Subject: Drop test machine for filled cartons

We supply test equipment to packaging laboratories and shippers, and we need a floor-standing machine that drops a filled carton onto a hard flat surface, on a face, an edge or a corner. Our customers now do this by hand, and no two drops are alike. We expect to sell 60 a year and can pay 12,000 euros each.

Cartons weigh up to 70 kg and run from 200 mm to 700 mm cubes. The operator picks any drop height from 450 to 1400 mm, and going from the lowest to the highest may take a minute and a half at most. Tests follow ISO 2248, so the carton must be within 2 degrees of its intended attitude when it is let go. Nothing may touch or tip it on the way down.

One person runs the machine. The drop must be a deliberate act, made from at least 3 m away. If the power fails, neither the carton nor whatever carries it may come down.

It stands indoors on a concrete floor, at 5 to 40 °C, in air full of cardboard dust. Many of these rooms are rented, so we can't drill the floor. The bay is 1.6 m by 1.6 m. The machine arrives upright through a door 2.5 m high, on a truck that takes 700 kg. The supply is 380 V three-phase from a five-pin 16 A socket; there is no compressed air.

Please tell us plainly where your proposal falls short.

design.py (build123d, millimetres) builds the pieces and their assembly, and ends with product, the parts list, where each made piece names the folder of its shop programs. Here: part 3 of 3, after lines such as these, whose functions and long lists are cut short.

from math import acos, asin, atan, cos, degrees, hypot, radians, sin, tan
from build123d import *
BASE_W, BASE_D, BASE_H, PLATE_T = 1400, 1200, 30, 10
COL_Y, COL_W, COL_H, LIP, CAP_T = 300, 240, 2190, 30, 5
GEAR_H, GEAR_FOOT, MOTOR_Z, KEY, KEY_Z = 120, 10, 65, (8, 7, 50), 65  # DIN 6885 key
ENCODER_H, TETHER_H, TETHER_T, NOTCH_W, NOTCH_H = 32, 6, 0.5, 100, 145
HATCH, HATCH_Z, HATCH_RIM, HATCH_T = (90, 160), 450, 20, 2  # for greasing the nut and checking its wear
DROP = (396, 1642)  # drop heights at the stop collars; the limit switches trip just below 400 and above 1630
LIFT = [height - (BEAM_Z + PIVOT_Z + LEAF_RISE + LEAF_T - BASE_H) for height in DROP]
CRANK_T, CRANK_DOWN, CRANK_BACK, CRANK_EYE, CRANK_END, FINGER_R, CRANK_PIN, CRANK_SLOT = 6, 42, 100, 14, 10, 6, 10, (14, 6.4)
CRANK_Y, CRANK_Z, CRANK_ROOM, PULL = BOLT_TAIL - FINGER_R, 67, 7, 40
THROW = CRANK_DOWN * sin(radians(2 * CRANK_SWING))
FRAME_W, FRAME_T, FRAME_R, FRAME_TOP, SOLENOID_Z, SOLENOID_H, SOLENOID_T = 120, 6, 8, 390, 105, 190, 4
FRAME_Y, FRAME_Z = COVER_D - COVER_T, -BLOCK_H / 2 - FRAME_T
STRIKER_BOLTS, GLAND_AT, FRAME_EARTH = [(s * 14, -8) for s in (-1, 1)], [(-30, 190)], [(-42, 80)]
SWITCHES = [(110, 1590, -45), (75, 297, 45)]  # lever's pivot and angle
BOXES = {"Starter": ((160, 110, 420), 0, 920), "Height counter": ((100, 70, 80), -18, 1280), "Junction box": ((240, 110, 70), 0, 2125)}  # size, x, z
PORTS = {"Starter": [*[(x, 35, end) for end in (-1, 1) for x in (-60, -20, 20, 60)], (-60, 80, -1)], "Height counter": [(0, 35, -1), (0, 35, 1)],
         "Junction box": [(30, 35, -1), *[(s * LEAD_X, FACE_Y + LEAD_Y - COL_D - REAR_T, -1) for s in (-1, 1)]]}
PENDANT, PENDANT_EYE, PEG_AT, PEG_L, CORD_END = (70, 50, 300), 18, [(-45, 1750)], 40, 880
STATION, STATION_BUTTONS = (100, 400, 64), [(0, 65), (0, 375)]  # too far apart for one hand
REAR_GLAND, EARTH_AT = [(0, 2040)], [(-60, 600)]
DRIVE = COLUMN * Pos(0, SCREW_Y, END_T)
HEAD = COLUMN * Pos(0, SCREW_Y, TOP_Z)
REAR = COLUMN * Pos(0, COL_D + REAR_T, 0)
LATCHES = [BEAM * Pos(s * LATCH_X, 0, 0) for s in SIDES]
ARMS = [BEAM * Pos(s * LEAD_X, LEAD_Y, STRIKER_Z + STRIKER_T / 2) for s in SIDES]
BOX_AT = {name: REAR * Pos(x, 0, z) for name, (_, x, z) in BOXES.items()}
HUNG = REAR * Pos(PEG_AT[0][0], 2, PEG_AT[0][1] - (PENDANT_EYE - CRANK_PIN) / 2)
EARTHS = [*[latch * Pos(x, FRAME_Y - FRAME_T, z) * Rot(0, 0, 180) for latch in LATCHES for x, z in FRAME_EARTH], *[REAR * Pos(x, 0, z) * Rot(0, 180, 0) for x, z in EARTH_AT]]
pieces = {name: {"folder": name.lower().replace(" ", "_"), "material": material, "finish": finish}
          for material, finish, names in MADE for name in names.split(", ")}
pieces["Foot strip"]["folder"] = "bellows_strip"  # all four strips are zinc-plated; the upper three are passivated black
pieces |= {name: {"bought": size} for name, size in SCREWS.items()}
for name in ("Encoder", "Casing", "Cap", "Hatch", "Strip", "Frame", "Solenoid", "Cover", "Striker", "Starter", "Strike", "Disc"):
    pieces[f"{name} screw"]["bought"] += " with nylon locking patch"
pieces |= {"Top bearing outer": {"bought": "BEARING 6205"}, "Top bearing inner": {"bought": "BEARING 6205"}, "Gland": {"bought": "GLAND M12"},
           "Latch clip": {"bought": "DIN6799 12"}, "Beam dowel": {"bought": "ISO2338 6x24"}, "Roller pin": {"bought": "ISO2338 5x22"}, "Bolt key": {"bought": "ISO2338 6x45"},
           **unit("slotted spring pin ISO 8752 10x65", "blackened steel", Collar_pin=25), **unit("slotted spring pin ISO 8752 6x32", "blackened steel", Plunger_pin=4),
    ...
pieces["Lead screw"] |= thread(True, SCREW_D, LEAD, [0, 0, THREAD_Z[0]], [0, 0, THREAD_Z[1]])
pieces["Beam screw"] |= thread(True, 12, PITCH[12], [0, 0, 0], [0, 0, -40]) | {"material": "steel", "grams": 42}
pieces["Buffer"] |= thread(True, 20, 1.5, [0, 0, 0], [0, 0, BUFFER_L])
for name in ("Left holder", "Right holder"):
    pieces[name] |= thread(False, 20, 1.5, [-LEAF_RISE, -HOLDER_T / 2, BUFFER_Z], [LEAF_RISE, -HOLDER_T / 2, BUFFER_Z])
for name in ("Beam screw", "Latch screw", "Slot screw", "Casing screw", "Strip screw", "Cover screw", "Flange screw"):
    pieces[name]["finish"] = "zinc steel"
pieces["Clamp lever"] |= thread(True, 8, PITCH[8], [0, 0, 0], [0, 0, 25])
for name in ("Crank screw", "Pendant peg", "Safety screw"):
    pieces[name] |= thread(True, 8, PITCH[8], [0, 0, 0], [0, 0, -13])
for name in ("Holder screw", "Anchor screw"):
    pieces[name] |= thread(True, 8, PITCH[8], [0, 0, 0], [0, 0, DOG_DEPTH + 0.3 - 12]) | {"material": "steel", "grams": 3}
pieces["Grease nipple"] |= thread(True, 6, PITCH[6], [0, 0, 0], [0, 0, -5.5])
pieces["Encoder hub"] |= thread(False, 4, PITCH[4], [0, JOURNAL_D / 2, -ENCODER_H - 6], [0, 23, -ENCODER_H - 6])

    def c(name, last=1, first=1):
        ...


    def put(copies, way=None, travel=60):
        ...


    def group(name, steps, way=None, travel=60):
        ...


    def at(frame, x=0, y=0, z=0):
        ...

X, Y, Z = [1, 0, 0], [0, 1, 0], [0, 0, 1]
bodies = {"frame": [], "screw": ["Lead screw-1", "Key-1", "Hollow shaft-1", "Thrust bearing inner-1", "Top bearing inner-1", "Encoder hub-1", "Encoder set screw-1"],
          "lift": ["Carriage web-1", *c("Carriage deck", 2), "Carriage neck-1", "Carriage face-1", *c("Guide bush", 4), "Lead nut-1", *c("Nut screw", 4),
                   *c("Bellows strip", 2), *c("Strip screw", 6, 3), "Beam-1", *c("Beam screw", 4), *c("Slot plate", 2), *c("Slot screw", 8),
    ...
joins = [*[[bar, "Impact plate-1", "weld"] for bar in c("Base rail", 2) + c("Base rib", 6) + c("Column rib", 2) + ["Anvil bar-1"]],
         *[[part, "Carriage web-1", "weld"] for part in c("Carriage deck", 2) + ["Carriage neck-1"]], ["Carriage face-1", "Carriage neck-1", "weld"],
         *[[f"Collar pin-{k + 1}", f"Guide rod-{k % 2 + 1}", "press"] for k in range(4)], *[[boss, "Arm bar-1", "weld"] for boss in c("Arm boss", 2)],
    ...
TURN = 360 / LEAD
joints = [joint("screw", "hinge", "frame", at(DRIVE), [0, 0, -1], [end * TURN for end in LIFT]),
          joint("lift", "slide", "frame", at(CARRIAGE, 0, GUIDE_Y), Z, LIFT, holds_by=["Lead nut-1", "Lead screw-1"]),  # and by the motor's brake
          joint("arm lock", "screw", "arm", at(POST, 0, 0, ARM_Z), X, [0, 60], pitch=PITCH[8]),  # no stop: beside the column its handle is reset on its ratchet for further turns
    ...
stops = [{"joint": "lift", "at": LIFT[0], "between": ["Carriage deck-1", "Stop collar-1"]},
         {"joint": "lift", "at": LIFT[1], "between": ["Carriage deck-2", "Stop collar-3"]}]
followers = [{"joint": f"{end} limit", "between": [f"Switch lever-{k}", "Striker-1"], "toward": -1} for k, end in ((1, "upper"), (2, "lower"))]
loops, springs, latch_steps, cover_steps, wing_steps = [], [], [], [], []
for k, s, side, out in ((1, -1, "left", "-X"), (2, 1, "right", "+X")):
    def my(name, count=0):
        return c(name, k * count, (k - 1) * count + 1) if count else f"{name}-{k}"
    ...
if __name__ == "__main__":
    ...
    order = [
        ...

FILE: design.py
        *group("pad rod", [put("Pad-1"), put("Holding rod-1", "+Z"), put("Bar screw-2", "-Z")], "-Z", 450), put(c("Clamp lever", 2), "+X", 20),
        put(["Limit switch-1", "Switch lever-1"], "+Y"), put(["Limit switch-2", "Switch lever-2"], "+Y"), put(c("Switch screw", 4), "+Y"),
        put([f"{name}-1" for name in BOXES], "+Y"), put(c("Starter screw", 12), "+Y"), put("Earth lug-3", "+Y"), put("Earth screw-3", "+Y"),
        put("Pendant peg-1", "+Y"), {"put": ["Pendant-1"], "path": [[0, 0, (PENDANT_EYE - CRANK_PIN) / 2], [0, 60, 0]]}, put("Plug-1", "+Z"), put("Drop station-1", "+Z")]

    def port(name, k, inward=False):
        x, y, end = PORTS[name][k]
        return ["frame", at(BOX_AT[name], x, y, end * (BOXES[name][0][2] / 2 + 20)), [0, 0, -end if inward else end]]

    def cable(d, *through, finish="black rubber"):
        return {"d": d, "finish": finish, "through": list(through)}

    def rear(x, y, z, way):
        return ["frame", at(REAR, x, y, z), way]

    NY, NZ = [0, -1, 0], [0, 0, -1]
    (UPPER_X, UPPER_Z, _), (LOWER_X, LOWER_Z, _), (GLAND_X, GLAND_Z) = *SWITCHES, *REAR_GLAND
    cables = [cable(11, port("Starter", 3), rear(55, 290, 200, NZ), ["frame", [55, CORD_END, 32], Y]),  # mains, five cores
              # The drop station is fixed at least 3 m from the machine; drawn as delivered, with its 10 m cable cut short
              cable(8, port("Starter", 8), rear(-55, 290, 200, NZ), ["frame", [-55, CORD_END, STATION[2] / 2], Y]),
              cable(10, port("Starter", 2), rear(65, 50, HATCH_Z, NZ), ["frame", at(DRIVE, 0, 145, MOTOR_Z + 135), NZ]),  # motor, four cores
              cable(6, port("Starter", 1), rear(-72, 20, HATCH_Z, NZ), rear(LOWER_X - 65, 14, LOWER_Z, X)),  # limit switches
              cable(6, port("Starter", 7), rear(18, 14, UPPER_Z - 40, Z), rear(UPPER_X - 65, 14, UPPER_Z, X)),
              cable(3, port("Starter", 0), ["frame", at(EARTHS[2], 0, 2.5, -17), NZ], finish="green rubber"),  # earth
              # The pendant's coiled lead draws out to 5 m, so the operator stands clear; drawn without its coils
              cable(8, port("Starter", 4), rear(-60, 110, 1280, Z), ["frame", at(HUNG, 0, PENDANT[1] / 2, -PENDANT[2] - 40), Z]),
              cable(6, port("Starter", 5), port("Height counter", 0, inward=True)),
              cable(6, port("Height counter", 1), rear(5, 35, 1400, Z), rear(GLAND_X, 45, GLAND_Z - 50, Z), rear(GLAND_X, 22, GLAND_Z, NY), rear(GLAND_X, -10, GLAND_Z, NY),
                    ["frame", at(HEAD, 0, 40, -ENCODER_H / 2), NY]),  # encoder
              cable(8, port("Starter", 6), rear(42, 15, 1280, Z), port("Junction box", 0, inward=True))]  # solenoids, three cores

    # Each solenoid has one coiled lead with its earth in the sheath, 450 long closed and 2000 open. It hangs straight from the junction box,
    # and is gripped by glands there, on the arm and in the frame, where the earth core parts from it; drawn without its coils
    for k, (latch, arm, earth) in enumerate(zip(LATCHES, ARMS, EARTHS), 1):
        (x, y), inside = GLAND_AT[0], ["lift", at(latch, *GLAND_AT[0], FRAME_Z + 8), Z]
        cables += [cable(6, port("Junction box", k), ["lift", at(arm, 0, 0, 22), NZ], ["lift", at(arm, 0, 0, -25), NZ],
                         ["lift", at(latch, x, y, FRAME_Z - 25), Z], inside, ["lift", at(latch, x, y, SOLENOID_Z), Z]),
                   cable(3, inside, ["lift", at(earth, 0, 2.5, -17), Z], finish="green rubber")]

    def both(seconds, **moves):
        return {"move": {f"{side} {name}": value for side in ("left", "right") for name, value in moves.items()}, "seconds": seconds}

    product = {
        "name": "Double-leaf package drop tester", "yearly": 60, "pieces": pieces, "bodies": bodies, "joins": joins, "joints": joints, "stops": stops,
        "loops": loops, "followers": followers, "springs": springs, "cables": cables, "order": order,
        "couples": [{"follows": "lift", "drive": "screw", "ratio": 1 / TURN, "between": ["Lead nut-1", "Lead screw-1"]}],
        "slings": [["Lower bellows-1", "frame", "lift"], ["Upper bellows-1", "frame", "lift"]],  # pleated covers that never come taut
        "carries": [{"on": c("Leaf", 2), "newtons": 800}],
        "spec": {"size": [BASE_W, None, BASE_H + COL_H], "grams": 601000, "volts": 380, "watts": 750,
                 # The lift's load is the package, the carriage with all that rides on it, and the drag of the guides
                 "work": [{"drive": "screw", "by": "motor", "out": "lift", "travel": DROP[1] - DROP[0], "newtons": 3500, "rated": 45000},
                          *[{"drive": f"{side} release", "by": "motor", "out": f"{side} bolt", "travel": THROW, "newtons": 330, "rated": 250} for side in ("left", "right")]]},
        "show": [{"move": {"screw": LIFT[1] * TURN}, "seconds": 2}, both(0.2, release=PULL), both(0.4, leaf=90), both(0.3, release=0),
                 {"move": {"screw": LIFT[0] * TURN}, "seconds": 1.8}, both(0.8, leaf=12), both(0.1, leaf=10, release=PULL),
                 both(0.15, leaf=-1), both(0.1, release=0), both(0.1, leaf=0), {"move": {"screw": 0}, "seconds": 0.5}]}
